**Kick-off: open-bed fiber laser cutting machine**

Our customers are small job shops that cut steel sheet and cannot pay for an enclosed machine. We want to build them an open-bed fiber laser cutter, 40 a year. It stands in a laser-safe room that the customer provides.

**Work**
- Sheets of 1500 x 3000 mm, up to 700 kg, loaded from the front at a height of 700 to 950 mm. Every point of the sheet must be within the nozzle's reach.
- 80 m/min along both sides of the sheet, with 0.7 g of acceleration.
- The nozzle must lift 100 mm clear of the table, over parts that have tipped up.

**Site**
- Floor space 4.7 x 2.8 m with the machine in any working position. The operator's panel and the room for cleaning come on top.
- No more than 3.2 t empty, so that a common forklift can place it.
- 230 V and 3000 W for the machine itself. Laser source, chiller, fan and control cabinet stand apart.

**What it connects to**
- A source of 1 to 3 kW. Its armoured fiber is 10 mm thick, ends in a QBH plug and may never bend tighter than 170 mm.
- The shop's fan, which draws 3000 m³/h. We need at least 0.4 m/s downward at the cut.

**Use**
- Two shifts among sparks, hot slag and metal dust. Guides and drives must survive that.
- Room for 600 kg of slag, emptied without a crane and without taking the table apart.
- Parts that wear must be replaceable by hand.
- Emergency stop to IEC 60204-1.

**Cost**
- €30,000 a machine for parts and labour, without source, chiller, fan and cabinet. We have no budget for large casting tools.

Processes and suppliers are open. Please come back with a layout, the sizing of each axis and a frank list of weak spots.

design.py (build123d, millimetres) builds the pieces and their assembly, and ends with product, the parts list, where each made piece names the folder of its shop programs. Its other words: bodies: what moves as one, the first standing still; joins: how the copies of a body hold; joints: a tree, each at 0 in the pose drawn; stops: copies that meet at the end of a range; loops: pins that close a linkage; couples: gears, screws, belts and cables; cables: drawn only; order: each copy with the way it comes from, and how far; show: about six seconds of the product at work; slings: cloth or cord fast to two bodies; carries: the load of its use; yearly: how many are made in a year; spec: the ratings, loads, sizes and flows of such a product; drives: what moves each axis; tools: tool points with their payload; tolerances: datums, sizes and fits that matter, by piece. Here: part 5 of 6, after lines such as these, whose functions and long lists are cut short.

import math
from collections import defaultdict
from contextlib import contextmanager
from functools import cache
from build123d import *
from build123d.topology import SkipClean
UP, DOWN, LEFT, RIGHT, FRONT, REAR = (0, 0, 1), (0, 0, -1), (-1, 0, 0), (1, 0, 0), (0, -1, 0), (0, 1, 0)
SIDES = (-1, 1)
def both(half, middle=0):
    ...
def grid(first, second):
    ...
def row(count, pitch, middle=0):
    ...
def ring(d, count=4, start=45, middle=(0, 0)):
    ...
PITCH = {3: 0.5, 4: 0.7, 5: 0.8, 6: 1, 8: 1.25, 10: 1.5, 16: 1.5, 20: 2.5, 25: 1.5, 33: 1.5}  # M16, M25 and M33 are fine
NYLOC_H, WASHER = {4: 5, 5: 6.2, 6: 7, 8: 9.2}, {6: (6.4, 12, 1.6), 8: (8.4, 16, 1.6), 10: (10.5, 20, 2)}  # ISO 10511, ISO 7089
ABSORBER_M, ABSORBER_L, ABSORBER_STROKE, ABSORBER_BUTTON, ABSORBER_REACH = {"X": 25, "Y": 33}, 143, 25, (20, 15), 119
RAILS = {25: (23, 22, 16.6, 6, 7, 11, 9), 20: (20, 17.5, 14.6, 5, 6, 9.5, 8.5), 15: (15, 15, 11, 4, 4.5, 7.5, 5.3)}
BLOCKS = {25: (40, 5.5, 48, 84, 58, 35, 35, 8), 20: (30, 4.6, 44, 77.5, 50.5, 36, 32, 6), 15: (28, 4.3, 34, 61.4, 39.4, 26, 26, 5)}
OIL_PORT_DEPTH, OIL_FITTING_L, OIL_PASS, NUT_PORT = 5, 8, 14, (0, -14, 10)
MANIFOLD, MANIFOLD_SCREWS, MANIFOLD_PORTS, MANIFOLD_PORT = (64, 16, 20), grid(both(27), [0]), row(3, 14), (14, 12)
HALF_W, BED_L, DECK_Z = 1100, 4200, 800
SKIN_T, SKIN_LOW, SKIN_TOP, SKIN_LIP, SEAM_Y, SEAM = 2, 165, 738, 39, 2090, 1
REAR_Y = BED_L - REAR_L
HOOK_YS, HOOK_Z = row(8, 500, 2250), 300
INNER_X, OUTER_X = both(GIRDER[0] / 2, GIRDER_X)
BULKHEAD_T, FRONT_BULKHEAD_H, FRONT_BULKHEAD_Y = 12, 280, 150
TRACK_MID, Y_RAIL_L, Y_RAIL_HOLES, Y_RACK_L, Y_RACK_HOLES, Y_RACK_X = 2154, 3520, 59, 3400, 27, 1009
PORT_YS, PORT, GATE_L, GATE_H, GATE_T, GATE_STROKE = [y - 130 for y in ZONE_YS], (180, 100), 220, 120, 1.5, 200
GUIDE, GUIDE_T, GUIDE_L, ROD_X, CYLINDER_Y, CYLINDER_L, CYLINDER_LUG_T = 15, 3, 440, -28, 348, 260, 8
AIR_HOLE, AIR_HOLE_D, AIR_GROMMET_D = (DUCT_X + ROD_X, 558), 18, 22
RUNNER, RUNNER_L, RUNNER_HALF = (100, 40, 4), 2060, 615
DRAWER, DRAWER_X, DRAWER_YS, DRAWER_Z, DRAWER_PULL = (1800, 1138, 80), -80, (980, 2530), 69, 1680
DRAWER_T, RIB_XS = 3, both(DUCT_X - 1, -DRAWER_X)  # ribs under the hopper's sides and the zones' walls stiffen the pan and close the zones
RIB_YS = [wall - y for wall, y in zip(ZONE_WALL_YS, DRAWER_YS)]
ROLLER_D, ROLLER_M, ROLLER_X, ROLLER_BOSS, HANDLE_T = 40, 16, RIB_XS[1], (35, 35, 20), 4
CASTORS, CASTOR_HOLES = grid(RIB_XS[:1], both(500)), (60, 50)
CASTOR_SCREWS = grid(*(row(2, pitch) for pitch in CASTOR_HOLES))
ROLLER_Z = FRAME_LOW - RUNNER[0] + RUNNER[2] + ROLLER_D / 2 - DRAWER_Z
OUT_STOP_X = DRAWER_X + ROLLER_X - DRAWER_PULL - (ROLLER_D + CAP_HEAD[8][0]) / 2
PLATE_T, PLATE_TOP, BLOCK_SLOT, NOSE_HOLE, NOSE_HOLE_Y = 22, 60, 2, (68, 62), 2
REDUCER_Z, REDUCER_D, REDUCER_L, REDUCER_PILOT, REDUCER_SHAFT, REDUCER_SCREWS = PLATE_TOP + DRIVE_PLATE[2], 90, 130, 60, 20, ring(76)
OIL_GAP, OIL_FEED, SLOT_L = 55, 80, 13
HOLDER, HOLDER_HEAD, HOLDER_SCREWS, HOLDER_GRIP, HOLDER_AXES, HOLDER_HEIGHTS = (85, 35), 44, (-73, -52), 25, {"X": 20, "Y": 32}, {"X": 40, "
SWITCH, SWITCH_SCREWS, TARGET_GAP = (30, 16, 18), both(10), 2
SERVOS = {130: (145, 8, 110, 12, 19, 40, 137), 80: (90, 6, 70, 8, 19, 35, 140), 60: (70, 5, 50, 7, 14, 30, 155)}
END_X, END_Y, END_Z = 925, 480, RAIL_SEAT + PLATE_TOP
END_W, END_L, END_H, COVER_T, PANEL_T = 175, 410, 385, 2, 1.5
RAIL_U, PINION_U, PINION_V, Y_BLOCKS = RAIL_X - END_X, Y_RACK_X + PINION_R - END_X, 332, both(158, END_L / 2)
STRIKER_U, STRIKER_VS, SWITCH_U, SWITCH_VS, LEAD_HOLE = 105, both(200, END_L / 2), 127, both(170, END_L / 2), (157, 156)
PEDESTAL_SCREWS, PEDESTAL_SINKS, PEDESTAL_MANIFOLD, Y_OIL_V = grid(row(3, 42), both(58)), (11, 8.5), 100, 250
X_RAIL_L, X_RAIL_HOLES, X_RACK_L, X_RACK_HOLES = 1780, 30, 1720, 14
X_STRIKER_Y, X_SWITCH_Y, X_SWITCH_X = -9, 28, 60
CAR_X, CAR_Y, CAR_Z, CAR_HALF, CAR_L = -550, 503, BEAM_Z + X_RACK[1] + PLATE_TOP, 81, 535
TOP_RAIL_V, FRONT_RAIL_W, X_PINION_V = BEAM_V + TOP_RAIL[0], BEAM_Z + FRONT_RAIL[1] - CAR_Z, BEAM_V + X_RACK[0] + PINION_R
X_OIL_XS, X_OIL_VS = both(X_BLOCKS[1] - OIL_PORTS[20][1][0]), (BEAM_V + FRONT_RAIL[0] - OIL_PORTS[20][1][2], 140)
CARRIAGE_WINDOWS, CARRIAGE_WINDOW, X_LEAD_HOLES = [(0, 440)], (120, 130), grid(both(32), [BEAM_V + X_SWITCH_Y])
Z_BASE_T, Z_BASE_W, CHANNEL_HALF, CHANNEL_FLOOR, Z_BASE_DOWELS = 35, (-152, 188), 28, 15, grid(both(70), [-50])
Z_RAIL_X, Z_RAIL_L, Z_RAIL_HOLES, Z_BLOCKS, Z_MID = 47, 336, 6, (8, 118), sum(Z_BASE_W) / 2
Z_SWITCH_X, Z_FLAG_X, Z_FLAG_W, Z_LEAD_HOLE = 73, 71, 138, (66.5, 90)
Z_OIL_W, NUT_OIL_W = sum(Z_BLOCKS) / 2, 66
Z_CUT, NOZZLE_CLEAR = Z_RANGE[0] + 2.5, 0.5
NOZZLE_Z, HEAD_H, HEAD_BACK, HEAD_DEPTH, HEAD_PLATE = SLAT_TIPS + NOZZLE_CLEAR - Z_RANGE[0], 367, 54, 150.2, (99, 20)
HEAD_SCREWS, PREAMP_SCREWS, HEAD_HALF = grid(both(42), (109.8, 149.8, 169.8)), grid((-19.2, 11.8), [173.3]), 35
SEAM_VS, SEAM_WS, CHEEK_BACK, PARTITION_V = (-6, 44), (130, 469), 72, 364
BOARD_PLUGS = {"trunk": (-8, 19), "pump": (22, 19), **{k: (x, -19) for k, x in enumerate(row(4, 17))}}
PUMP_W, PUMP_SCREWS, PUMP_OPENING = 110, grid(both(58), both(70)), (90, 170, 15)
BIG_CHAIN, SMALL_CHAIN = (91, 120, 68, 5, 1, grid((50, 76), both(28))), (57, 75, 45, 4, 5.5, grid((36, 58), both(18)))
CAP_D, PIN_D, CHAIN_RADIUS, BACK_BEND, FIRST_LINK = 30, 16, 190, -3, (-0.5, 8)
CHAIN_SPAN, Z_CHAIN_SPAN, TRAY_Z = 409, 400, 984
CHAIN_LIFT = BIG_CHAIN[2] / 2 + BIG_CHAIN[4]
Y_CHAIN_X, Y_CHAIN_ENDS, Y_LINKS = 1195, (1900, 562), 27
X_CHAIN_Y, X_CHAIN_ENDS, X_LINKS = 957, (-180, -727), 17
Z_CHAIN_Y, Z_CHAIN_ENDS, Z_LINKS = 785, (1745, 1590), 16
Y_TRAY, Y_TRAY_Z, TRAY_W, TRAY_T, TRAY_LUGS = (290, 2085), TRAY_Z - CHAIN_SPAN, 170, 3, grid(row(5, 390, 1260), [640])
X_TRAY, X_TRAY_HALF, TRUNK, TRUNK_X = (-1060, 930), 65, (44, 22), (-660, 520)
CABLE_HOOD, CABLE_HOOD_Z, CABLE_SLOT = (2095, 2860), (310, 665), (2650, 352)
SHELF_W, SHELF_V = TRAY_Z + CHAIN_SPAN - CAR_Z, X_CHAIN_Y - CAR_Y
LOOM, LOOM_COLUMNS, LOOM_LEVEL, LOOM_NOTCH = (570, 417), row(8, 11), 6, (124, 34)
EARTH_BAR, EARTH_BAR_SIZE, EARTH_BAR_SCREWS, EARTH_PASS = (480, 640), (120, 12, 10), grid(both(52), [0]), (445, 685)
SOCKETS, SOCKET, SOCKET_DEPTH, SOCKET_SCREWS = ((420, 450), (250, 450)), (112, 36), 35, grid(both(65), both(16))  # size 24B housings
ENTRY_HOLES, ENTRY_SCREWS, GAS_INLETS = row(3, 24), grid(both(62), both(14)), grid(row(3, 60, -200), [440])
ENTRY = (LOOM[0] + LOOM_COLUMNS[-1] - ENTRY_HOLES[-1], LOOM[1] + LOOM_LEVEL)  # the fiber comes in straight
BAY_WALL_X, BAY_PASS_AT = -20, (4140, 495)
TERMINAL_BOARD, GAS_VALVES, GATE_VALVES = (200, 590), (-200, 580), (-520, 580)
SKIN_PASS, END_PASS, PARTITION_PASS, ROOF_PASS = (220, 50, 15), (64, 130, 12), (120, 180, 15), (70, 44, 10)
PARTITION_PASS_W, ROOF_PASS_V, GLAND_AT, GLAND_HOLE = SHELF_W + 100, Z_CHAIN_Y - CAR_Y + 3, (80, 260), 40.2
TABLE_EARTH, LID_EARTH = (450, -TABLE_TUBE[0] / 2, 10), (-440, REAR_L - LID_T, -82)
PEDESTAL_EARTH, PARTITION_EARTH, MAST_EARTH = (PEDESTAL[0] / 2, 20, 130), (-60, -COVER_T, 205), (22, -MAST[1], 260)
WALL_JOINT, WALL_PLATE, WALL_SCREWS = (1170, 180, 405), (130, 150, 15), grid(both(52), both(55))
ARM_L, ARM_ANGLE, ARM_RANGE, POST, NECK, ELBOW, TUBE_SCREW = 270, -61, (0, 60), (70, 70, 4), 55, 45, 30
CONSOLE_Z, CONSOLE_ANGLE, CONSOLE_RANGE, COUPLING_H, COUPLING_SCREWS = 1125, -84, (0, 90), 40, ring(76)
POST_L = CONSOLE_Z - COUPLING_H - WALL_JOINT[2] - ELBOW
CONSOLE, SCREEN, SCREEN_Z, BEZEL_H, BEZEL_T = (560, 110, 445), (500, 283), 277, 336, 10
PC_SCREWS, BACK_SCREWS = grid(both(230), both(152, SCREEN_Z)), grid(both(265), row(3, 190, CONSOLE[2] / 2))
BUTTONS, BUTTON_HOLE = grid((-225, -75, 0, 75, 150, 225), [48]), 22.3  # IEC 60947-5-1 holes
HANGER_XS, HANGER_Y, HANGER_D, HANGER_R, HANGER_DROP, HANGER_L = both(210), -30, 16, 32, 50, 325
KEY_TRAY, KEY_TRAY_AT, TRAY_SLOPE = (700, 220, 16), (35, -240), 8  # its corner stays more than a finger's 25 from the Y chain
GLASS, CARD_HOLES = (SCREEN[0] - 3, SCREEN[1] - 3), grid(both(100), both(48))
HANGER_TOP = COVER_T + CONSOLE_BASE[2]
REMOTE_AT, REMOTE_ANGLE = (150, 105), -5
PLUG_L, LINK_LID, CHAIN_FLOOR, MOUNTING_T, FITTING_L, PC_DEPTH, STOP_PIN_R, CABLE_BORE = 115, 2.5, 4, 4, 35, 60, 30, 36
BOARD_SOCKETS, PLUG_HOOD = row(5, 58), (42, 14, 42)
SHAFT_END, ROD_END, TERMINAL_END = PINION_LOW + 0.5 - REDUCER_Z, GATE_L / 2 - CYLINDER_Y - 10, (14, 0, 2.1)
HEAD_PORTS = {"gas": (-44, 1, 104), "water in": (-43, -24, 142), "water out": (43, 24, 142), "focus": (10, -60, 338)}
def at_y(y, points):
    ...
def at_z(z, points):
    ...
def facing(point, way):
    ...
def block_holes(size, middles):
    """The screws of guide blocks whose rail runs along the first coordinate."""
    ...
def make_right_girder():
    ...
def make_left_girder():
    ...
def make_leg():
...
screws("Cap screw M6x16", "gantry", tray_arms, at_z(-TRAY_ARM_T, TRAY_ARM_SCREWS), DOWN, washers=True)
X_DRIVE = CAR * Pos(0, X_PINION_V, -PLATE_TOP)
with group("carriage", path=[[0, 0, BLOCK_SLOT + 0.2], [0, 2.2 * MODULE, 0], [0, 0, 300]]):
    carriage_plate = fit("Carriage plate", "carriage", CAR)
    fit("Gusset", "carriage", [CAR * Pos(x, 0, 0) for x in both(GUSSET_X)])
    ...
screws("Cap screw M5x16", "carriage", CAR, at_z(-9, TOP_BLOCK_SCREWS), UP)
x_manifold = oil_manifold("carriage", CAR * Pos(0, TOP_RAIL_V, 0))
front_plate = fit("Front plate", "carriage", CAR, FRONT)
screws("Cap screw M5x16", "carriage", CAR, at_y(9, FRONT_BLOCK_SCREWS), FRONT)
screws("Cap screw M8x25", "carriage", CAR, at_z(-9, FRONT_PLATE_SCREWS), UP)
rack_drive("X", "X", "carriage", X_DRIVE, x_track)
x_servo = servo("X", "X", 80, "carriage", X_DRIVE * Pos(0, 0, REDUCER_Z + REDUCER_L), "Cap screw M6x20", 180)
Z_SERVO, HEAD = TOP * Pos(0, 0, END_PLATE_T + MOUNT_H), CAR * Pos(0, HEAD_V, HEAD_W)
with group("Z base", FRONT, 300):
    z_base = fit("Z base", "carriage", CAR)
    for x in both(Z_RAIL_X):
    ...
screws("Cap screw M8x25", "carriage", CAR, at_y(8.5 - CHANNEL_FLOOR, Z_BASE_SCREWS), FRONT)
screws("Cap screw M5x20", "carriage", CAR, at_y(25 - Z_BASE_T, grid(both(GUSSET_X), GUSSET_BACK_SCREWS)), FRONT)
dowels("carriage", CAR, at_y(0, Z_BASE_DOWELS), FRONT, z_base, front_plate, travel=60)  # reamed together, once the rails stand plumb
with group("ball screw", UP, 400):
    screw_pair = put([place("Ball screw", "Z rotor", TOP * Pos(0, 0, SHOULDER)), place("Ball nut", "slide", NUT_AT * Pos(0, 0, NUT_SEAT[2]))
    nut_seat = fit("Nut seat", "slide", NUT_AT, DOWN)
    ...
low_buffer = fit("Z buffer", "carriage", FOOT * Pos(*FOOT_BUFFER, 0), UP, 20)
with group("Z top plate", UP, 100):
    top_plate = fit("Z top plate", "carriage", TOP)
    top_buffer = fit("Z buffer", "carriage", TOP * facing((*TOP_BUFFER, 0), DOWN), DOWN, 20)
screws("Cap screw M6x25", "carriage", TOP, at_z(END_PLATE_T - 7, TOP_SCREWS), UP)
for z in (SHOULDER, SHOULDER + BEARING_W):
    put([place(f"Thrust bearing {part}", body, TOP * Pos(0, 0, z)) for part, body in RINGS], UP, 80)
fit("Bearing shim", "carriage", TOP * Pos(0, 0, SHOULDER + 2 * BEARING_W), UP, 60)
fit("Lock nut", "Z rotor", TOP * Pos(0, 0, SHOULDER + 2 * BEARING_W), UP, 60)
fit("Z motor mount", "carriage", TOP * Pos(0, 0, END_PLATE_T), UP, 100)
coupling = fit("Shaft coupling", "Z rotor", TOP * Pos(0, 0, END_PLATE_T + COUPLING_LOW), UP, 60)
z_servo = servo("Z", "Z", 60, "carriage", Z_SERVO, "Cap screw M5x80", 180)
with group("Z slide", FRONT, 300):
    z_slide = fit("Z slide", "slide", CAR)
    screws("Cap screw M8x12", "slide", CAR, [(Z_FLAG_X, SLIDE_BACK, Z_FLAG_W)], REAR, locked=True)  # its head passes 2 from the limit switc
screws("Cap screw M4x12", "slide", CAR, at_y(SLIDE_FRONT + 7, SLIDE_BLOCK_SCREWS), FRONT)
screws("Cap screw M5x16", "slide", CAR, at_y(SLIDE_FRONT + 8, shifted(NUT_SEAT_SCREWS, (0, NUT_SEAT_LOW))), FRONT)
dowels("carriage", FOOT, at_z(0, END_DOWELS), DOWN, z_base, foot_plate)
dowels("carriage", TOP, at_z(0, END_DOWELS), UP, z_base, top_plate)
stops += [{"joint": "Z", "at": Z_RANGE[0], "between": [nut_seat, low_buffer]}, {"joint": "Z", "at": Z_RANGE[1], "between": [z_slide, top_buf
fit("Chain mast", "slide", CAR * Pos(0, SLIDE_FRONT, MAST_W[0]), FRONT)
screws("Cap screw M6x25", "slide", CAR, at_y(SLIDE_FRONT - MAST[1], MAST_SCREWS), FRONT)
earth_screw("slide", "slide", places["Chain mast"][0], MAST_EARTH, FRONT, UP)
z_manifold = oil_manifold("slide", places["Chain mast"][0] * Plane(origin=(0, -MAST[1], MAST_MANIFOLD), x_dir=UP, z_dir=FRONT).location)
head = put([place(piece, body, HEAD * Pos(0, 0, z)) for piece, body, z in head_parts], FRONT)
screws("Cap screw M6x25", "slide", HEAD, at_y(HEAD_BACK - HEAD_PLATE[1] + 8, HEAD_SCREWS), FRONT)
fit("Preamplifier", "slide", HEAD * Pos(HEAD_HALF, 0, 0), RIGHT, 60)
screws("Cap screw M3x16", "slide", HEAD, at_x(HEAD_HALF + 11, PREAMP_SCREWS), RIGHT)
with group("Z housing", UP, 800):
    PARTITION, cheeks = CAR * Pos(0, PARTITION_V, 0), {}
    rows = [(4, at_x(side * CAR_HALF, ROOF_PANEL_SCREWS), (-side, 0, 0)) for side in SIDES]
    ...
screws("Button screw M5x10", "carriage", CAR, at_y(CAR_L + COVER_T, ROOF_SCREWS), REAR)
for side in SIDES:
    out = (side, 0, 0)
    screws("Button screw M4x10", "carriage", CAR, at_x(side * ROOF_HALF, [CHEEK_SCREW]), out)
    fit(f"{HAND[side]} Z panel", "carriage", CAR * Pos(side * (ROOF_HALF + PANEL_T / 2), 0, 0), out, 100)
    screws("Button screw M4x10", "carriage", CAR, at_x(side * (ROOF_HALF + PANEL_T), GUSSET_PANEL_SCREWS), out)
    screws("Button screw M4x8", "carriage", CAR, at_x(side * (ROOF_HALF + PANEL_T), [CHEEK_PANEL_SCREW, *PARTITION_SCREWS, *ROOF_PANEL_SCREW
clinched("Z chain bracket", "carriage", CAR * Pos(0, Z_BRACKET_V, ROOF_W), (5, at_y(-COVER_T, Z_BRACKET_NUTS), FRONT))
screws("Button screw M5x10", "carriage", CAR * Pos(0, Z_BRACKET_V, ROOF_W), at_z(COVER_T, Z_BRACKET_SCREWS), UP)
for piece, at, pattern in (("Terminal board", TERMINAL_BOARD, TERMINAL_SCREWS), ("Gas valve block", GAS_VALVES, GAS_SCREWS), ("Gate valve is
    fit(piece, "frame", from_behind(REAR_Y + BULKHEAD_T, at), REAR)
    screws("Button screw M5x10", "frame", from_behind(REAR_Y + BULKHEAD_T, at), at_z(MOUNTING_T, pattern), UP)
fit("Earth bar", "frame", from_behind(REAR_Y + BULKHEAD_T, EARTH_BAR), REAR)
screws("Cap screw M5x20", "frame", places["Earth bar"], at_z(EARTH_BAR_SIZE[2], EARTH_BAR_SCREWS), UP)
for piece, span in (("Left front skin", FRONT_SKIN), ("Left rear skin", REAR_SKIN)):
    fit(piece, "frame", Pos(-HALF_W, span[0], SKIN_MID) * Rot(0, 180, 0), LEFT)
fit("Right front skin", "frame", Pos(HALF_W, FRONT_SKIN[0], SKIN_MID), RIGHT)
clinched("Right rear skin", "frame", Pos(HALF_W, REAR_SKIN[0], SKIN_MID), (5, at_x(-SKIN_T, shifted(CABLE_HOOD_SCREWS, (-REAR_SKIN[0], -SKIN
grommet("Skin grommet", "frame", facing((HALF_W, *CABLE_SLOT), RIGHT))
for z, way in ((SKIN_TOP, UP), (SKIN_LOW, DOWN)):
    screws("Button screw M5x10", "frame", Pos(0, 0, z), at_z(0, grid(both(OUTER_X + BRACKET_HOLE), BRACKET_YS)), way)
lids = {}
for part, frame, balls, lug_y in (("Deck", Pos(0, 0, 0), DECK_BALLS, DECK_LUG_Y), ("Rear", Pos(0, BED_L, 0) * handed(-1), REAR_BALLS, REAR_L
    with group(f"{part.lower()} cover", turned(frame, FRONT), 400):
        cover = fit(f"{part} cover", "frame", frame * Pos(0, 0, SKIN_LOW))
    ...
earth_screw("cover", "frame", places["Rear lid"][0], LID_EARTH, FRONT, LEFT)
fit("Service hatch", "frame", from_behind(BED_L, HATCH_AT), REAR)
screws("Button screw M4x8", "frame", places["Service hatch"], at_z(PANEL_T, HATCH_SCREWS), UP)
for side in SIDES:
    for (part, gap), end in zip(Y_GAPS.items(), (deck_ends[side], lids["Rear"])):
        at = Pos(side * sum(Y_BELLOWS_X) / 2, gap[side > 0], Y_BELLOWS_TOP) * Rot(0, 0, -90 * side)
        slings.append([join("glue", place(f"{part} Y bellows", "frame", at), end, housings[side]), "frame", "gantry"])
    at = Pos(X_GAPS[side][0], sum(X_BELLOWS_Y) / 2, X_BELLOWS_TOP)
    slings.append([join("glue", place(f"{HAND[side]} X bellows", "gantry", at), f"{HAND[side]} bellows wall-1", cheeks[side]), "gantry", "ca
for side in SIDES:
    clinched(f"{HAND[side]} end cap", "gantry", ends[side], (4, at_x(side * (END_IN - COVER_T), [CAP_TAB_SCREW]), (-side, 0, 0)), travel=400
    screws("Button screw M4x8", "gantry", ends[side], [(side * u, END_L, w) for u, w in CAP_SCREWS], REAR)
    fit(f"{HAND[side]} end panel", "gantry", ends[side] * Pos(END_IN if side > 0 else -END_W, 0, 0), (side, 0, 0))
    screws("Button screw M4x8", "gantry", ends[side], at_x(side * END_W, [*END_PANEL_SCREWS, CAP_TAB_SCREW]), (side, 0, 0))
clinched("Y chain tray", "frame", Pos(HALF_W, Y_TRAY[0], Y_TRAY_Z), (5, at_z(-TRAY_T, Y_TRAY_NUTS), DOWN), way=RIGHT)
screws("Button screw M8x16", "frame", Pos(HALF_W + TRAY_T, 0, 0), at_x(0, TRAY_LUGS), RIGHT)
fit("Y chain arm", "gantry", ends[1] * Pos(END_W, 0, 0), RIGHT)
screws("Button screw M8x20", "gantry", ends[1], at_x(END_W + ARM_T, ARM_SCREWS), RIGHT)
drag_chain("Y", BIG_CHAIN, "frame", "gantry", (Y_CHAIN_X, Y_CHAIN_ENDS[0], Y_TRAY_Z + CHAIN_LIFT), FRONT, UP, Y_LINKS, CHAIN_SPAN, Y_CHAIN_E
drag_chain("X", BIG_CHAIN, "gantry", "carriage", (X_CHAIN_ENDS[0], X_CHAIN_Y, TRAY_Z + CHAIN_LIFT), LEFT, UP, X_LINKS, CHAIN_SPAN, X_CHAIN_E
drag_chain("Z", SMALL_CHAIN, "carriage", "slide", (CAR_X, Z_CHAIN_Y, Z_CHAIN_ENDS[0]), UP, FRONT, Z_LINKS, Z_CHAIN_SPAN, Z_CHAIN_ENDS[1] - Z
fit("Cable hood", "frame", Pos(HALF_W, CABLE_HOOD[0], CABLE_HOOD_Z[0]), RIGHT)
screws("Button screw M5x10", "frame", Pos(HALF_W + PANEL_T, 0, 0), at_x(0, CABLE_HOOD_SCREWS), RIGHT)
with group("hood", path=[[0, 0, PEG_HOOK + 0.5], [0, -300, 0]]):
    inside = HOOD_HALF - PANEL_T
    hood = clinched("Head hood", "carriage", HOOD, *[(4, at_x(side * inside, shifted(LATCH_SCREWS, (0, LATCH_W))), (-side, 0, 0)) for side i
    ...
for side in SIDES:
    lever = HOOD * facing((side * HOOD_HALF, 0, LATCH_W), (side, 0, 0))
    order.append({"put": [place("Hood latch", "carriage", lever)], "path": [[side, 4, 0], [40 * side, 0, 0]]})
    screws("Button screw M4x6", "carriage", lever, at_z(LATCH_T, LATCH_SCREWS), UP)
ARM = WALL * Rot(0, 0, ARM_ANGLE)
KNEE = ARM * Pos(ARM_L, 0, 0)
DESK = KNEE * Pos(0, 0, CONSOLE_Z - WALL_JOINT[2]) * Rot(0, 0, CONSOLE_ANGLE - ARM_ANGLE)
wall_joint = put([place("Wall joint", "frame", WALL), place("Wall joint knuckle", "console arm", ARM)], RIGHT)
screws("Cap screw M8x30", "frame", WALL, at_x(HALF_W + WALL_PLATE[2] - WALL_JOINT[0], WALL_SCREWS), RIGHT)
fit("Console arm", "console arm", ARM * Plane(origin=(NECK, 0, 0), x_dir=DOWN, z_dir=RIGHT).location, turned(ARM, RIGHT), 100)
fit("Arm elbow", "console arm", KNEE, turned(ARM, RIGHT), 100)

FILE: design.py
fit("Console post", "console arm", KNEE * Pos(0, 0, ELBOW), UP, 100)
swivel = put([place("Post coupling", "console arm", KNEE * Pos(0, 0, ELBOW + POST_L)), place("Console flange", "console", DESK)], UP, 100)
tube_screws = [(NECK + TUBE_SCREW - ARM_L, 0), (-ELBOW - TUBE_SCREW, 0), (0, ELBOW + TUBE_SCREW), (0, ELBOW + POST_L - TUBE_SCREW)]
for side in SIDES:
    screws("Button screw M8x16", "console arm", KNEE, at_y(side * POST[1] / 2, tube_screws), (0, side, 0))
KEYS = DESK * Pos(0, HANGER_Y, -HANGER_DROP) * Rot(TRAY_SLOPE, 0, 0) * Pos(*KEY_TRAY_AT, HANGER_D / 2)
with group("console case", UP, 200):
    rows = [(4, at_y(CONSOLE[1] / 2 - COVER_T, [p for p in BACK_SCREWS if p[0] * side > 0]), FRONT, (-50 * side, 0, 0), (0, 100, 0)) for side in SIDES]
    case = clinched("Console case", "console", DESK, *rows)
    base = join("weld", fit("Console base", "console", DESK * Pos(0, 0, COVER_T), turned(DESK, REAR), 150), case)
    hangers = [join("weld", fit("Tray hanger", "console", DESK * Pos(x, HANGER_Y, 0), DOWN), base) for x in HANGER_XS]
    key_tray = join("weld", fit("Keyboard tray", "console", KEYS, turned(DESK, FRONT)), *hangers)
screws("Cap screw M6x20", "console", DESK, at_z(HANGER_TOP, COUPLING_SCREWS), UP)
PC = DESK * Pos(0, -CONSOLE[1] / 2, SCREEN_Z)
with group("computer", turned(DESK, FRONT), 200):
    join("glue", *put([place(piece, "console", PC) for piece in ("Screen tape", "Panel PC", "Screen")], UP))  # as sold
    on_standoffs("Motion card", "console", PC * Plane(origin=(0, PC_DEPTH, 0), x_dir=LEFT, z_dir=REAR).location, CARD_HOLES)
screws("Button screw M4x8", "console", DESK, at_y(COVER_T - CONSOLE[1] / 2, PC_SCREWS), REAR)
controls = [DESK * facing(p, FRONT) for p in at_y(-CONSOLE[1] / 2, BUTTONS)]
for piece, at in zip(("Key switch", "Start button", "Stop button", "USB port", "USB port"), controls):
    in_panel(piece, "console", at)
fit("Emergency stop disc", "console", controls[5], turned(DESK, FRONT), 20)
in_panel("Emergency stop button", "console", controls[5] * Pos(0, 0, 1), COVER_T + 1)
fit("Console back", "console", DESK * Pos(0, CONSOLE[1] / 2, 0), turned(DESK, REAR), 100)
screws("Button screw M4x8", "console", DESK, at_y(CONSOLE[1] / 2 + PANEL_T, BACK_SCREWS), REAR)
join("rests", fit("Keyboard", "console", KEYS * Pos(-125, -26, COVER_T), UP, 40), key_tray)
join("rests", fit("Mouse", "console", KEYS * Pos(215, -51, COVER_T), UP, 40), key_tray)
join("rests", put([place(piece, "frame", Pos(*REMOTE_AT, DECK_Z) * Rot(0, 0, REMOTE_ANGLE)) for piece in ("Remote", "Remote keypad")], UP)[0], lids["Deck"])
joint("console arm", "hinge", "frame", "console arm", WALL_JOINT, UP, range=ARM_RANGE, holds_by=wall_joint)
joint("console", "hinge", "console arm", "console", spot(DESK), UP, range=CONSOLE_RANGE, holds_by=swivel)

# Slag drawers: the outer end rolls on the floor, the inner end in the runners. Wheels and rollers are listed with the drawer
for k, y in enumerate(DRAWER_YS):
    name, at = f"drawer {k + 1}", Pos(DRAWER_X, y, DRAWER_Z)
    with group(name, LEFT, 2000):
        pan = fit("Slag drawer", name, at)
        join("weld", fit("Drawer handle", name, at * Pos(-DRAWER[0] / 2, 0, DRAWER[2] - 2), LEFT), pan)
        ribs = [join("weld", fit("Drawer cross rib", name, at * Pos(x, 0, 0)), pan) for x in RIB_XS]
        for rib_y in RIB_YS:
            join("weld", fit("Drawer long rib", name, at * Pos(0, rib_y, 0)), pan, *ribs)
        for side in SIDES:
            join("weld", fit("Roller boss", name, at * facing((ROLLER_X, side * (DRAWER[1] / 2 - DRAWER_T), ROLLER_Z), (0, -side, 0))), pan, ribs[1])
        for side in SIDES:
            roller = fit("Drawer roller", name, at * facing((ROLLER_X, side * DRAWER[1] / 2, ROLLER_Z), (0, side, 0)), (0, side, 0), 30)
        for castor in (at * Pos(*p, 0) for p in CASTORS):
            put([place("Castor fork", name, castor), place("Castor wheel", name, castor)], DOWN, 30)
            screws("Button screw M6x16", name, castor, at_z(DRAWER_T, CASTOR_SCREWS), UP)
            nuts("Nut M6", name, castor, at_z(-FIXED_CASTOR_T, CASTOR_SCREWS), DOWN)
    for side in SIDES:
        web = facing((OUT_STOP_X, y + side * RUNNER_HALF, DRAWER_Z + ROLLER_Z), (0, -side, 0))
        out_stop = screws("Cap screw M8x12", "frame", web, [(0, 0, RUNNER[2])], UP, locked=True)[0]
        nuts("Nut M8", "frame", web, [(0, 0, 0)], DOWN)
    joint(name, "slide", "frame", name, spot(at, (ROLLER_X, 0, ROLLER_Z)), LEFT, range=[0, DRAWER_PULL], lifts_off=True)
    stops += [{"joint": name, "at": 0, "between": [roller, runner_stops[2 * k + 1]]}, {"joint": name, "at": DRAWER_PULL, "between": [roller, out_stop]}]

# Thrust is torque x ratio x efficiency over the pinion's radius, or over the screw's lead / 2 pi
drives[:0] = [
    *({"joint": "Y", "by": pair, "rated": 1200, "peak": 3150, "speed": 1333} for pair in y_servos),  # one on each side, in step
    {"joint": "X", "by": x_servo, "rated": 530, "peak": 1590, "speed": 1333},
    {"joint": "Z", "by": z_servo, "rated": 720, "peak": 2150, "speed": 500, "brake": True},
    {"joint": "W", "by": head[:2], "rated": 30, "peak": 90, "speed": 100},  # the head's own drive; its thrust is an estimate
]


# ---------------------------------------------------------------- cables and hoses

POWER, ENCODER, SIGNAL, AIR, EARTH, OIL, FIBER = "orange plastic", "green plastic", "black rubber", "blue plastic", "#9ab520 plastic", "clear", "yellow plastic"
cables = []


def laid(body, points, radius, frame=Pos()):
    """Stations with their headings along a line whose corners have that radius; a wide bend has one in its middle too."""
    line = [Vector(*p) for p in points]
    ways = [(b - a).normalized() for a, b in zip(line, line[1:])]
    stations = [(line[0], ways[0])]
    for corner, a, b in zip(line[1:], ways, ways[1:]):
        half = math.radians(a.get_angle(b)) / 2
        reach = max(radius * math.tan(half), min(radius / 4, 10))
        if (corner - a * reach - stations[-1][0]).length > 0.1:
            stations.append((corner - a * reach, a))
        if reach > 50:
            stations.append((corner + (b - a).normalized() * (radius / math.cos(half) - radius), (a + b).normalized()))
        stations.append((corner + b * reach, b))
    return [[body, spot(frame, p), turned(frame, way)] for p, way in [*stations, (line[-1], ways[-1])]]


def beside(stations, side, a, b=0):
    """One line of a bundle that follows the stations without twisting: a to the side of them and b above."""
    side, last, line = Vector(*side), Vector(*stations[0][2]), []
    for body, point, way in stations:
        halfway, last = (last + Vector(*way)).normalized(), Vector(*way)
        side -= halfway * (2 * side.dot(halfway))
        line.append([body, [round(v, 2) for v in Vector(*point) + side * a + last.cross(side) * b], way])
    return line


def cable(d, finish, stations):
    cables.append({"d": d, "finish": finish, "through": stations})


def lead(d, finish, body, points, frame=Pos()):
    cable(d, finish, laid(body, points, 3.3 * d, frame))


def within(frame, *points):
    return [spot(frame, p) for p in points]


def into_board(board, plug):
    x, y = BOARD_PLUGS[plug]
    return within(board, (x, y + math.copysign(36, y), 12), (x, y, 12))


def into_servo(at, flange, socket, reach):
    x, y, z = servo_sockets(flange)[socket]
    return within(at, (x, y - reach, z), (x, y, z))


LOOM_Z, UPPER_Z, BAY_Y = TRAY_Z + CHAIN_LIFT, TRAY_Z + CHAIN_LIFT + CHAIN_SPAN, REAR_Y + 60
LOW_RUN, DUCT_RUN, SOCKET_BACK = Y_TRAY_Z + CHAIN_LIFT, 832, BED_L - SOCKET_DEPTH
# The fiber lies in the loom's outer column, and keeps the chains' radius all the way
BED_BEND, ARM_BEND = CHAIN_RADIUS + LOOM_COLUMNS[-1], CHAIN_RADIUS - LOOM_COLUMNS[-1]
TO_GANTRY = [
    *laid("frame", [*at_z(LOOM[1], [(LOOM[0], REAR_Y - 20), (LOOM[0], 3960), (DUCT_RUN, 3620), (DUCT_RUN, 3215)]),
                    *at_z(CABLE_SLOT[1], [(DUCT_RUN, 3105), (DUCT_RUN, 2950), (Y_CHAIN_X, 2540), (Y_CHAIN_X, 2358)]),
                    *at_z(LOW_RUN, [(Y_CHAIN_X, Y_TRAY[1]), (Y_CHAIN_X, Y_CHAIN_ENDS[0] + 45)])], BED_BEND),
    *chains["Y"]["middles"],
    *laid("gantry", [(Y_CHAIN_X, Y_CHAIN_ENDS[1] + 45, LOOM_Z), (Y_CHAIN_X, X_CHAIN_Y, LOOM_Z), (END_X, X_CHAIN_Y, LOOM_Z)], ARM_BEND)]
THROUGH_X = [*TO_GANTRY, ["gantry", [X_CHAIN_ENDS[0] + 45, X_CHAIN_Y, LOOM_Z], LEFT], *chains["X"]["middles"]]
TO_CARRIAGE = [*THROUGH_X, *laid("carriage", [(X_CHAIN_ENDS[1] + 45, X_CHAIN_Y, UPPER_Z), (CAR_X, X_CHAIN_Y, UPPER_Z), (CAR_X, Z_CHAIN_Y, UPPER_Z)], 85)[:-1]]
THROUGH_Z = [["carriage", [CAR_X, Z_CHAIN_Y, Z_CHAIN_ENDS[0] - 28], UP], *chains["Z"]["middles"], ["slide", [CAR_X, Z_CHAIN_Y - Z_CHAIN_SPAN, Z_CHAIN_ENDS[1] - 28], DOWN]]
TO_SLIDE = [*TO_CARRIAGE, ["carriage", [CAR_X, Z_CHAIN_Y, UPPER_Z + 87], UP], *THROUGH_Z]


def in_loom(trunk, column, level):
    return beside(trunk, RIGHT, LOOM_COLUMNS[column], LOOM_LEVEL * level)


def loom_line(d, finish, column, level, start, trunk, run, end):
    """From its start behind the rear bulkhead through the chains, straight on by run, and to its end."""
    line = in_loom(trunk, column, level)
    (_, first, _), (body, last, way) = line[0], line[-1]
    corner = [(first[0], start[-1][1], first[2])] if len(start) > 1 else [(first[0], BAY_Y - 20, first[2])]
    ahead = [p + run * w for p, w in zip(last, way)]
    cable(d, finish, laid("frame", [*start, *corner, first], 3.3 * d)[:-1] + line + laid(body, [last, ahead, *end], 3.3 * d)[1:])


def from_socket(socket, x, level, y):
    """Out of a socket's back, as far as y."""
    x, z = SOCKETS[socket][0] + x, SOCKETS[socket][1] + 8 * level
    return [(x, SOCKET_BACK, z), (x, BAY_Y + y, z)]


def from_above(x, y, z):
    return [(x, BAY_Y + y, z), (x, BAY_Y + y, LOOM[1] - 2 * LOOM_LEVEL)]


def down_to(x, y, z, fall):
    return within(HEAD, (x, y, z + fall), (x, y, z))


MOTOR_SEAT, TURNED, TRUNK_FLOOR = Pos(0, 0, REDUCER_Z + REDUCER_L), Rot(0, 0, 180), TRAY_Z - COVER_T + PANEL_T
for socket, (d, finish, level) in enumerate(((10, POWER, 1), (6, ENCODER, -1))):
    right, left = (into_servo(y_drives[side] * MOTOR_SEAT, 130, socket, 130 + 32 * socket) for side in (1, -1))
    rest = (X_CHAIN_Y - X_TRAY_HALF - 9 - 11 * socket, TRUNK_FLOOR + d / 2)
    loom_line(d, finish, 0, level, from_socket(0, -42, level, -41), TO_GANTRY, 90, right)
    loom_line(d, finish, 1, level, from_socket(0, -18, level, -34), TO_GANTRY, 200, [(600, rest[0], LOOM_Z - LOOM_LEVEL * level), (450, *rest), (-600, *rest), *left])
for socket, (d, finish, level, z_column, z_level) in enumerate(((8, POWER, -1, 7, -1), (6, ENCODER, 1, 4, 1))):
    past_x_servo = [(CAR_X + LOOM_COLUMNS[-1] + 2, y, UPPER_Z + LOOM_LEVEL * z_level) for y in (780, 672)]
    loom_line(d, finish, 6, level, from_socket(0, 18 + 24 * socket, level, -27), TO_CARRIAGE, 45, into_servo(X_DRIVE * MOTOR_SEAT * TURNED, 80, socket, 20))
    loom_line(d, finish, z_column, z_level, from_socket(0, 42 - 24 * socket, level, -22), TO_CARRIAGE, 30, past_x_servo + into_servo(Z_SERVO * TURNED, 60, socket, 70))
TERMINALS_LOW, VALVES_LOW, SKIN_GAP = TERMINAL_BOARD[1] - 64, GAS_VALVES[1] - 35, (OUTER_X + HALF_W - SKIN_T) / 2
plug = into_board(gantry_board, "trunk")
loom_line(6, SIGNAL, 2, -1, from_above(345, -8, TERMINALS_LOW), TO_GANTRY, 130,
          [(END_X - 130, 850, 1086), (SKIN_GAP, 850, 1086), (SKIN_GAP, 720, 1086), (SKIN_GAP, 720, plug[0][2]), *plug])
loom_line(6, SIGNAL, 5, -1, from_above(330, 0, TERMINALS_LOW), TO_CARRIAGE, 32, into_board(carriage_board, "trunk"))
loom_line(7, POWER, 3, 1, from_socket(1, 42, -1, -20), TO_SLIDE, 60, down_to(*HEAD_PORTS["focus"], 80))
loom_line(6, SIGNAL, 5, 1, from_socket(1, 24, -1, -27), TO_SLIDE, 60, down_to(HEAD_HALF + 10, -4, 223, 200))  # height sensor
way = at_y(BAY_Y - 15, [(-100, VALVES_LOW), (-100, BAY_PASS_AT[1] - 26), (40, BAY_PASS_AT[1] - 26), (110, LOOM[1] - LOOM_LEVEL)])
loom_line(8, AIR, 3, -1, way, TO_SLIDE, 60, down_to(*HEAD_PORTS["gas"], 330))
ENTRIES = [[(ENTRY[0] + x, BED_L, ENTRY[1])] for x in ENTRY_HOLES]
loom_line(6, AIR, 2, 1, ENTRIES[0], TO_SLIDE, 60, down_to(*HEAD_PORTS["water in"], 290))
loom_line(6, AIR, 4, -1, ENTRIES[1], TO_SLIDE, 60, down_to(*HEAD_PORTS["water out"], 290))
# The armoured fiber leaves the loom in the Z housing: a quarter turn in a sloping plane, then up into the Z chain
before, after = in_loom(THROUGH_X, 7, 1), in_loom(THROUGH_Z, 4, 1)
(_, y, z), (x, chain_y, _), last = before[-1][1], after[0][1], after[-1][1]
slope = math.acos(((y - chain_y) / CHAIN_RADIUS - 1) / math.sqrt(2)) - math.pi / 4
sweep_up = laid("carriage", [before[-1][1], (x, y, z), (x, chain_y, z + (y - chain_y) * math.tan(slope)), after[0][1]], CHAIN_RADIUS)[1:-1]

onto_plug = laid("slide", [last, (*last[:2], last[2] - 25), *down_to(0, 0, HEAD_H + PLUG_L, 30)], CHAIN_RADIUS)[1:]
cable(10, FIBER, [["frame", list(ENTRIES[2][0]), FRONT], *before, *sweep_up, *after, *onto_plug])
lead(3, SIGNAL, "slide", [(HEAD_HALF + 10, -4, 167), (HEAD_HALF + 10, -4, 36), (22, -4, 36)], HEAD)

# Limit switches and the oil pump
for k, side in enumerate(SIDES):
    under, (u, v) = -PLATE_T - SWITCH[2] / 2, LEAD_HOLE
    way = [(SWITCH_U + SWITCH[1] / 2, SWITCH_VS[k], under), (u, SWITCH_VS[k], under), (u, v + 4 * side, under), (u, v + 4 * side, 8)]
    lead(3, SIGNAL, "gantry", within(ends[1], *way) + into_board(gantry_board, k + 1))
    x, v = X_LEAD_HOLES[k]
    way = [(side * (X_SWITCH_X - SWITCH[0] / 2), v, under), (x, v, under), (x, v, 30), (side * 54, v + 10, 58), (side * 54, 290, 58)]
    lead(3, SIGNAL, "carriage", within(CAR, *way) + into_board(carriage_board, k))
    v, w = -Z_BASE_T - SWITCH[2] / 2, Z_LEAD_HOLE[1] + 2.5 * side
    way = [(Z_SWITCH_X, v, Z_SWITCHES[k] - side * SWITCH[0] / 2), (Z_SWITCH_X, v, w), (60, 6, w), (60, 290, w - 32)]
    lead(3, SIGNAL, "carriage", within(CAR, *way) + into_board(carriage_board, k + 2))
way = [(46, PARTITION_V + 20, PUMP_W + 85), (46, PARTITION_V + 20, SHELF_W + 18), (46, PARTITION_V - 24, SHELF_W + 18)]
lead(4, SIGNAL, "carriage", within(CAR, *way) + into_board(carriage_board, "pump"))


def from_manifold(frame, port, way, reach=15):
    y, z = MANIFOLD_PORT
    return within(frame, (MANIFOLD_PORTS[port], way * y, z), (MANIFOLD_PORTS[port], way * (y + reach), z))


def into_fitting(frame, corner, way, length):
    """From that far along the way to a corner in line with the fitting, and into it."""
    bend = spot(frame, (0, 0, corner))
    return [[p + length * w for p, w in zip(bend, way)], bend, spot(frame, (0, 0, OIL_FITTING_L))]


# Oil: from the pump to the felt gear of X, and to a manifold on the carriage, on the slide and on each end seat, for all blocks, the ball nut and the felt gears of Y
way = [(48, 420, PUMP_W + 30), (OIL_GAP + 12, 420, PUMP_W + 30), (OIL_GAP, 420, 10), (OIL_GAP, 420, -28), (OIL_GAP, X_PINION_V + 8.5, -28)]
lead(4, OIL, "carriage", way, CAR)
way = [(36, 395, PUMP_W + 85), (36, 395, SHELF_W + 17), (36, 320, SHELF_W + 17), (66, 300, 200), (66, 300, 40), (66, 170, 40), (0, 130, 40)]
lead(4, OIL, "carriage", within(CAR, *way) + from_manifold(x_manifold, 1, 1)[::-1])
for at in oiled["X"]:
    x, v, w = spot(CAR.inverse() * at, (0, 0, OIL_FITTING_L))
    on_top = v > TOP_RAIL_V
    way = [(x, X_OIL_VS[on_top], MANIFOLD_PORT[1]), *[(x, X_OIL_VS[on_top], w)] * on_top, (x, v, w)]
    lead(4, OIL, "carriage", from_manifold(x_manifold, 2 * (x > 0), SIDES[on_top]) + within(CAR, *way))
line = in_loom(THROUGH_Z, 5, -1)
(x, y, _), last = line[0][1], line[-1][1]
feed = [*within(CAR, (x - CAR_X, 395, PUMP_W + 85), (x - CAR_X, 395, SHELF_W + 17)), (x, y, CAR_Z + SHELF_W + 17), line[0][1]]
inlet = from_manifold(z_manifold, 2, -1, 22)[::-1]
cable(4, OIL, laid("carriage", feed, 13)[:-1] + line + laid("slide", [last, (*last[:2], last[2] - 70), (*inlet[0][:2], inlet[0][2] + 60), *inlet], 13)[1:])
for at in oiled["Z"]:
    x, _, w = spot(CAR.inverse() * at)
    upper = w > Z_OIL_W
    way = into_fitting(at, abs(w - Z_OIL_W) - 2.5, FRONT, 36 if upper else 42)
    lead(4, OIL, "slide", from_manifold(z_manifold, (x < 0) + (not upper), SIDES[x < 0], Z_RAIL_X - MANIFOLD_PORT[0]) + way)
way = into_fitting(nut_port, NUT_OIL_W + 1 - spot(CAR.inverse() * nut_port)[2], FRONT, 47)
lead(4, OIL, "slide", from_manifold(z_manifold, 0, 1, 20) + way)
for side in SIDES:  # back through the X chain
    line = in_loom(TO_CARRIAGE, 0, -side)[len(TO_GANTRY):len(THROUGH_X) + 1]
    first, last, v = line[0][1], line[-1][1], PINION_V - OIL_FEED
    inner, middle, outer = (0, 1, 2)[::side]

    def on_seat(*points):
        return within(ends[side], *[(side * u, y, w) for u, y, w in points])

    lane, floor = X_CHAIN_Y - X_TRAY_HALF - 30, TRUNK_FLOOR + 2
    tray = [(880, 900, 1020), (780, 900, TRAY_Z + 2), (60, 900, TRAY_Z + 2)] if side > 0 else [(-780, lane, floor), (-160, lane, floor), (-40, lane, first[2])]
    way = from_manifold(y_manifolds[side], inner, -1, 20) + on_seat((20, Y_OIL_V, 134), (20, 370, 134), (20, 370, 235), (-45, 370, 235))
    outlet = within(CAR, (-60, 415 + 3 * side, SHELF_W + 10), (15, 415 + 3 * side, SHELF_W + 10), (15, 415 + 3 * side, PUMP_W + 85))
    cable(4, OIL, laid("gantry", [*way, *tray, (-40, *first[1:]), first], 13)[:-1] + line + laid("carriage", [last, (last[0] + 30, *last[1:]), *outlet], 13)[1:])
    lead(4, OIL, "gantry", from_manifold(y_manifolds[side], outer, 1) + on_seat((PINION_U, v, 20), (PINION_U, v, -28), (PINION_U, PINION_V - OIL_GAP - 9, -28)))
    for port, at in zip((inner, middle), [at for at in oiled["Y"] if side * at.position.X > 0]):
        lead(4, OIL, "gantry", from_manifold(y_manifolds[side], port, 1) + into_fitting(at, abs(at.position.Y - END_Y - Y_OIL_V) - 2.5, UP, 40))


def into_terminal(name):
    return within(earths[name], (TERMINAL_END[0] + 18, *TERMINAL_END[1:]), TERMINAL_END)


# Earth: from the power socket to the bar, and from a screw of its own on the bar to each part
NEAR_Y, BAR_Y, WAYS = BAY_Y - 28, REAR_Y + BULKHEAD_T + EARTH_BAR_SIZE[2] / 2, row(6, 14, EARTH_BAR[0])
BAR_LOW, BAR_TOP = both(EARTH_BAR_SIZE[1] / 2, EARTH_BAR[1])
x, z = SOCKETS[0]
lead(4, EARTH, "frame", [*from_socket(0, 0, 1, -10), (x, BAY_Y - 10, 540), (WAYS[5], BAR_Y, 590), (WAYS[5], BAR_Y, BAR_LOW)])
lead(4, EARTH, "frame", [(WAYS[4], BAR_Y, BAR_TOP), (WAYS[4], BAR_Y, DECK_Z + LID_EARTH[2]), *into_terminal("cover")])
(x, y, z), end = into_terminal("table")
lead(4, EARTH, "frame", [(WAYS[0], BAR_Y, BAR_TOP), (EARTH_PASS[0], BAR_Y, EARTH_PASS[1] + 2), (EARTH_PASS[0], 4065, EARTH_PASS[1] + 2), (x, 4065, 588), (x, y, 588), end])
loom_line(4, EARTH, 2, -2, from_above(WAYS[1], BAR_Y - BAY_Y, BAR_LOW), TO_GANTRY, 120,
          [(END_X - 120, 850, 1094), (SKIN_GAP, 850, 1094), (SKIN_GAP, 735, 1094), (SKIN_GAP, 735, END_Z + PEDESTAL_EARTH[2]), *into_terminal("gantry")])
loom_line(4, EARTH, 5, -2, from_above(WAYS[2], BAR_Y - BAY_Y, BAR_LOW), TO_CARRIAGE, 30, into_terminal("carriage"))
loom_line(4, EARTH, 4, -2, from_above(WAYS[3], BAR_Y - BAY_Y, BAR_LOW), TO_SLIDE, 60, [into_terminal("slide")[1]])

# Behind the rear cover: supply, valves and gas
for x, d in ((-12, 6), (12, 10)):
    way = from_socket(1, x, 1, -17 - d)
    cable(d, SIGNAL, laid("frame", [*way, (*way[1][:2], TERMINALS_LOW)], 3.1 * d))
lead(6, SIGNAL, "frame", at_y(BAY_Y - 7, [(60, TERMINALS_LOW), (60, 495), (-88, 495), (-88, VALVES_LOW)]))
lead(6, SIGNAL, "frame", at_y(BAY_Y - 7, [(75, TERMINALS_LOW), (75, 485), (-420, 485), (-420, 600), (GATE_VALVES[0] + 64.5, 600)]))
lead(6, AIR, "frame", at_y(NEAR_Y, [(GAS_VALVES[0] - 118, 575), (GATE_VALVES[0] + 72, 575)]))
for x, z in GAS_INLETS:
    lead(8, AIR, "frame", [(x, BED_L - FITTING_L, z), (x, NEAR_Y + 4, z), (x, NEAR_Y + 4, VALVES_LOW)])
# The gates' air runs in copper tube, under the shields and through the cross walls, which carry it
for k, (at, port) in enumerate(grid(gates, (11, CYLINDER_L - 11))):
    (x, y, z), out = spot(at, (ROD_X, CYLINDER_Y + port, 0)), row(12, 11, GATE_VALVES[0])[k]
    lane, level, low = x + both(2.5)[k % 2], AIR_HOLE[1] + 5 - 5 * (k // 2 % 3), 520 - 5 * (k % 6)
    lead(4, "copper", "frame", [*at_y(NEAR_Y - 7, [(out, GATE_VALVES[1] - 32), (out, low), (lane, low), (lane, level)]), (lane, y, level), (x, y, z + 11)])

# To the console: behind the right skin, out through the gland, and up inside the arm
SKIN_RUN, BACK_GAP, (GLAND_Y, GLAND_Z) = HOOK_Z + 12, BED_L - 11, GLAND_AT
TO_CONSOLE = [
    *laid("frame", [(700, BACK_GAP, SKIN_RUN), (SKIN_GAP, BACK_GAP, SKIN_RUN), (SKIN_GAP, 28, SKIN_RUN), (1010, 28, SKIN_RUN), (1010, GLAND_Y, GLAND_Z),
                    (WALL_JOINT[0] + 15, GLAND_Y, GLAND_Z), (*WALL_JOINT[:2], GLAND_Z), WALL_JOINT], 33)[:-1],
    *laid("console arm", [(0, 0, -60), (0, 0, 0), (ARM_L, 0, 0), (ARM_L, 0, POST_L / 2)], 33, ARM)[1:], ["console", spot(DESK, (0, 0, 10)), UP]]
backs = [spot(at, (0, 0, -FITTING_L)) for at in controls]
behind = [spot(at, (0, 0, -FITTING_L - 30)) for at in controls]
PC_LOW = SCREEN_Z - (SCREEN[1] - 5) / 2
HOOD_OUTLET = (TERMINAL_BOARD[0] + BOARD_SOCKETS[-1] + PLUG_HOOD[0] / 2, BAY_Y + 20, TERMINAL_BOARD[1])


def under_socket(x, z):
    """Out of the second socket's back, round under it, and down behind the cross member."""
    way = from_socket(1, x, -1, -17)
    x, y, _ = way[1]
    return [*way, (x - 38, y, LOOM[1] + 5), (x - 38, BACK_GAP, LOOM[1] + 5), (x - 38, BACK_GAP, z)]


for d, a, start, end in (
        (10, 0, [HOOD_OUTLET, (502, *HOOD_OUTLET[1:]), (502, BACK_GAP, 500), (502, BACK_GAP, SKIN_RUN)], within(DESK, (0, 0, 50), (0, 22, 125), (0, 22, SCREEN_Z - 56))),
        (6, -9, under_socket(-42, SKIN_RUN - 9), within(DESK, (-30, -20, 100), (-30, -20, PC_LOW))),
        (6, 9, under_socket(-18, SKIN_RUN + 9), within(DESK, (15, 25, 100), (BUTTONS[5][0], 25, 100)) + [behind[5], backs[5]])):
    line = beside(TO_CONSOLE, UP, a)
    top = line[-1][1]
    cable(d, SIGNAL, laid("frame", [*start, line[0][1]], 3.3 * d)[:-1] + line + laid("console", [top, (*top[:2], top[2] + 20), *end], 3.3 * d)[1:])
for k, other in ((0, 1), (1, 2), (2, 5)):
    lead(4, SIGNAL, "console", [*within(controls[k], (5, 0, -FITTING_L), (5, 0, -85)), *within(controls[other], (-7, 0, -85), (-7, 0, -FITTING_L))])
for k in (3, 4):
    x = BUTTONS[k][0]
    lead(4, SIGNAL, "console", [backs[k], behind[k], *within(DESK, (x, 10, 80), (x, -20, 115), (x, -20, PC_LOW))])


show, pose = [], dict.fromkeys(("X", "Y", "Z", "W", "gate 2", "gate 5"), 0)


def glide(seconds, goal):
    start = dict(pose)
    steps = math.ceil(max(abs(goal[name] - start[name]) for name in goal) / BIG_CHAIN[0])
    for k in range(1, steps + 1):
        move = {name: round(start[name] + (goal[name] - start[name]) * k / steps, 1) for name in goal}
        pose.update(move)
        for axis in sorted(chains.keys() & goal.keys()):
            bends = [now - drawn for now, drawn in zip(chain_bends(axis, pose[axis]), chain_bends(axis))]
            move |= {f"{axis} chain {link}": round(bend, 3) for link, bend in enumerate(bends[1:-1], 2)}
        show.append({"move": move, "seconds": round(seconds / steps, 3), "steady": True})


glide(1.5, {"X": 550, "Y": 1350, "gate 2": GATE_STROKE, "gate 5": GATE_STROKE})
glide(0.4, {"Z": Z_CUT, "W": -4})
for x, y in ring(240, 12, 30, (430, 1350)):
    glide(0.12, {"X": x, "Y": y})
glide(0.2, {"Z": -60})
glide(0.3, {"X": 700, "Y": 1150})
glide(0.2, {"Z": Z_CUT})
for x, y in ((700, 1550), (160, 1550), (160, 1150), (700, 1150)):
    glide(0.7, {"X": x, "Y": y})
glide(0.4, {"Z": 0, "W": 0})

# ---------------------------------------------------------------- materials and units

STEEL, STRONG, SHEET, PLATE, PROFILE = "mild steel S235", "structural steel S355", "steel DC01", "aluminium 6061-T6", "aluminium 6063-T6"
DARK, GREY, YELLOW, WHITE, ANODISED = "#24282b paint", "#a9a7a2 paint", "#e3b505 paint", "#e4e8e6 paint", "anodised aluminium"
HARD, GEAR, ZINC = ("bearing steel", "ground steel"), ("steel", "ground steel"), ("steel", "zinc steel")
BLACK, NYLON, RUBBER = ("aluminium", "black paint"), ("PA6", "black plastic"), ("rubber NBR", "black rubber")
Y_GUIDE = "profile rail and carriage 25, standard, 3520 long, 26.5 kN"
X_GUIDE = "profile rail and carriage 20, standard, 1780 long, 17.8 kN"
Z_GUIDE = "profile rail and carriage 15, standard, 336 long, 11.4 kN"
Y_RACK_SET = "helical rack set, module 2, 3400 long, hardened and ground, with pinion and felt gear of 20 teeth"
X_RACK_SET = "helical rack set, module 2, 1720 long, hardened and ground, with pinion and felt gear of 20 teeth"
Y_REDUCER = "planetary reducer 90, 5:1, 3 arcmin, taper roller output for 4000 N and 250 N m of tilt, keyed shaft 20, for a 130 flange"
X_REDUCER = "planetary reducer 90, 5:1, 3 arcmin, taper roller output for 4000 N and 250 N m of tilt, keyed shaft 20, for an 80 flange"
Y_MOTOR = "AC servo motor 850 W, 5.4 N m, 3000 rpm at most, flange 130, with encoder"  # its rated torque holds to 1500 rpm
X_MOTOR = "AC servo motor 750 W, 2.4 N m, 3000 rpm, flange 80, with encoder"
Z_MOTOR = "AC servo motor 400 W, 1.27 N m, 3000 rpm, flange 60, with encoder and spring brake 1.3 N m"
BALL_SCREW, THRUST = "ball screw and nut 16 x 10, thread 342 long, 10.8 kN", "angular contact ball bearing 7001, 12 x 28 x 8"
LASER_HEAD = "autofocus fiber laser cutting head, f 150, with focus servo motor, encoder and QBH plug"
CHAIN, Z_CHAIN = "closed drag chain 120 x 68, pitch 91, radius 190", "closed drag chain 75 x 45, pitch 57, radius 190"
CYLINDER = "round air cylinder 16 x 200, 121 N at 6 bar"
X_ABSORBER = "hydraulic shock absorber M25 x 1.5, stroke 25, 220 J"
Y_ABSORBER = "hydraulic shock absorber M33 x 1.5, stroke 25, 310 J"
LATCH, REMOTE = "toggle latch 75 x 25, wire bail, with its catch plate, 750 N", "radio hand remote"
CASTOR, GLAND = "fixed castor, polyamide 50 x 30, plate 80 x 70, 150 kg", "cable gland M40 x 1.5, nylon, with an insert for three cables"
PANEL_PC = "panel PC 21.5 inch, 24 V 60 W"
WALL_UNIT, SWIVEL = "support arm wall joint with friction brake", "support arm swivel coupling with friction brake"


def made(folder, material, finish, **more):
    return {"folder": folder, "material": material, "finish": finish, **more}


def bought(name, *facts):
    return {"bought": name, **dict(zip(("material", "finish", "grams", "threads"), facts))}


def threads(points, way, m, depth, pitch=None):
    return [{"male": False, "d": m, "pitch": pitch or PITCH[m], "from": list(p), "to": [a - depth * b for a, b in zip(p, way)]} for p in points]


def stud(m, low, high, pitch=None):
    return [{"male": True, "d": m, "pitch": pitch or PITCH[m], "from": [0, 0, low], "to": [0, 0, high]}]


def block_threads(size):
    ports = [t for port, way in oil_ports(size) for t in threads([port], way, 4, OIL_PORT_DEPTH)]
    return threads(at_z(BLOCKS[size][0], block_holes(size, [(0, 0)])), UP, RAILS[size][3], BLOCKS[size][7]) + ports


def reducer_threads(flange):
    return threads(at_z(0, REDUCER_SCREWS), DOWN, 6, 13) + threads(at_z(REDUCER_L, ring(SERVOS[flange][0])), UP, SERVOS[flange][1], 16)


def holder_threads(axis):
    return threads([(0, 0, HOLDER_AXES[axis])], RIGHT, ABSORBER_M[axis], ABSORBER_L - ABSORBER_REACH + 3)


def spigot_threads(points):
    return [t for side in SIDES for t in threads(at_y(side * (POST[1] / 2 - POST[2] - 0.1), points), (0, side, 0), 8, 12.9)]


FITTING_THREAD = stud(22, -FITTING_L, -0.5, 1.5)

def copies(piece, shape):
    return [at * shape for at in places[piece]]


if __name__ == "__main__":
    assembly = Compound(children=[
        *copies("Foot plate", make_foot_plate()),  # Foot plate
        *copies("Leg", make_leg()),  # Leg
        *copies("Cross member", make_cross_member()),  # Cross member
        *copies("Long sill", make_long_sill()),  # Long sill
        *copies("Short sill", make_short_sill()),  # Short sill
        *copies("Left girder", make_left_girder()),  # Left girder
        *copies("Right girder", make_right_girder()),  # Right girder
        *copies("Front bulkhead", make_front_bulkhead()),  # Front bulkhead
        *copies("Rear bulkhead", make_rear_bulkhead()),  # Rear bulkhead
        *copies("Fume duct", make_fume_duct()),  # Fume duct
        *copies("Duct plate", make_duct_plate()),  # Duct plate
        *copies("Duct spigot", make_duct_spigot()),  # Duct spigot
        *copies("Gate guide", make_gate_guide()),  # Gate guide
        *copies("Cylinder lug", make_cylinder_lug()),  # Cylinder lug
        *copies("Table seat", make_table_seat()),  # Table seat
        *copies("Spark shield", make_spark_shield()),  # Spark shield
        *copies("Rail pad", make_rail_pad()),  # Rail pad
        *copies("Short rail pad", make_short_rail_pad()),  # Short rail pad
        *copies("Track guard", make_track_guard()),  # Track guard
        *copies("Skin bracket", make_skin_bracket()),  # Skin bracket
        *copies("Cover lug", make_cover_lug()),  # Cover lug
        *copies("Cable hook", make_cable_hook()),  # Cable hook
        *copies("Console pad", make_console_pad()),  # Console pad
        *copies("Hopper side", make_hopper_side()),  # Hopper side
        *copies("Front chute", make_front_chute()),  # Front chute
        *copies("Middle chute", make_middle_chute()),  # Middle chute
        *copies("Rear chute", make_rear_chute()),  # Rear chute
        *copies("End wall", make_end_wall()),  # End wall
        *copies("Zone wall", make_zone_wall()),  # Zone wall
        *copies("Drawer runner", make_drawer_runner()),  # Drawer runner
        *copies("Runner stop", make_runner_stop()),  # Runner stop
        *copies("Levelling foot", make_levelling_foot()),  # Levelling foot
        *copies("Nut M20", make_nut(20)),  # Nut M20
        *copies("Gate cylinder", make_gate_cylinder()),  # Gate cylinder
        *copies("Gate cylinder rod", make_gate_rod()),  # Gate cylinder rod
        *copies("Nose nut", make_nut(16)),  # Nose nut
        *copies("Nut M6", make_nut(6)),  # Nut M6
        *copies("Duct gate", make_duct_gate()),  # Duct gate
        *copies("Nyloc nut M6", make_nyloc_nut(6)),  # Nyloc nut M6
        *copies("Dowel", make_dowel()),  # Dowel
        *copies("Y rail", make_rail(25, Y_RAIL_L, Y_RAIL_HOLES)),  # Y rail
        *copies("Y block", make_guide_block(25)),  # Y block
        *copies("Oil fitting", make_oil_fitting()),  # Oil fitting
        *copies("Y rack", make_rack(Y_RACK_L, Y_RACK_HOLES)),  # Y rack
        *copies("Stop block", make_stop_block()),  # Stop block
        *copies("Y absorber holder", make_y_absorber_holder()),  # Y absorber holder
        *copies("X absorber holder", make_x_absorber_holder()),  # X absorber holder
        *copies("X shock absorber", make_shock_absorber(ABSORBER_M["X"])),  # X shock absorber
        *copies("Y shock absorber", make_shock_absorber(ABSORBER_M["Y"])),  # Y shock absorber
        *copies("X shock absorber rod", make_absorber_rod()),  # X shock absorber rod
        *copies("Y shock absorber rod", make_absorber_rod()),  # Y shock absorber rod
        *copies("X absorber nut", make_nut(ABSORBER_M["X"])),  # X absorber nut
        *copies("Y absorber nut", make_nut(ABSORBER_M["Y"])),  # Y absorber nut
        *copies("Nut M8", make_nut(8)),  # Nut M8
        *copies("Target bolt", make_target_bolt()),  # Target bolt
        *copies("Table bearer", make_table_bearer()),  # Table bearer
        *copies("Table side", make_table_side()),  # Table side
        *copies("Table end", make_table_end()),  # Table end
        *copies("Slat comb", make_slat_comb()),  # Slat comb
        *copies("Sheet stop", make_sheet_stop()),  # Sheet stop
        *copies("Side stop", make_side_stop()),  # Side stop
        *copies("Washer M10", make_washer(*WASHER[10])),  # Washer M10
        *copies("Ring terminal", make_ring_terminal_bare_lug()),  # Ring terminal
        *copies("Slat", make_slat()),  # Slat
        *copies("Edge strip", make_edge_strip()),  # Edge strip
        *copies("Table apron", make_table_apron()),  # Table apron
        *copies("Left saddle", make_left_saddle()),  # Left saddle
        *copies("Pedestal", make_pedestal()),  # Pedestal
        *copies("Seat plate", make_seat_plate()),  # Seat plate
        *copies("Oil manifold", make_oil_manifold()),  # Oil manifold
        *copies("Y oiling gear", make_oiling_gear()),  # Y oiling gear
        *copies("Y oiling axle", make_oiling_axle()),  # Y oiling axle
        *copies("Left end housing", make_left_end_housing()),  # Left end housing
        *copies("Clinch nut M4", make_clinch_nut(4)),  # Clinch nut M4
        *copies("Housing foot", make_housing_foot()),  # Housing foot
        *copies("Tube grommet", make_tube_grommet()),  # Tube grommet
        *copies("End grommet", make_grommet(*END_PASS)),  # End grommet
        *copies("Y reducer output", make_reducer_output()),  # Y reducer output
        *copies("Y reducer input", make_reducer_input()),  # Y reducer input
        *copies("Y reducer", make_reducer(130)),  # Y reducer
        *copies("Drive plate", make_drive_plate()),  # Drive plate
        *copies("Y pinion", make_pinion()),  # Y pinion
        *copies("Pinion retainer", make_pinion_retainer()),  # Pinion retainer
        *copies("Jack block", make_jack_block()),  # Jack block
        *copies("Jack screw, thread lock", make_jack_screw()),  # Jack screw, thread lock
        *copies("Washer M8", make_washer(*WASHER[8])),  # Washer M8
        *copies("Right saddle", make_right_saddle()),  # Right saddle
        *copies("Limit switch", make_limit_switch()),  # Limit switch
        *copies("Right end housing", make_right_end_housing()),  # Right end housing
        *copies("Standoff", make_standoff()),  # Standoff
        *copies("Junction board", make_junction_board()),  # Junction board
        *copies("Beam", make_beam()),  # Beam
        *copies("X rail", make_rail(20, X_RAIL_L, X_RAIL_HOLES)),  # X rail
        *copies("X block", make_guide_block(20)),  # X block
        *copies("X rack", make_rack(X_RACK_L, X_RACK_HOLES)),  # X rack
        *copies("Left bellows wall", make_left_bellows_wall()),  # Left bellows wall
        *copies("Right bellows wall", make_right_bellows_wall()),  # Right bellows wall
        *copies("Y servo", make_servo(130)),  # Y servo
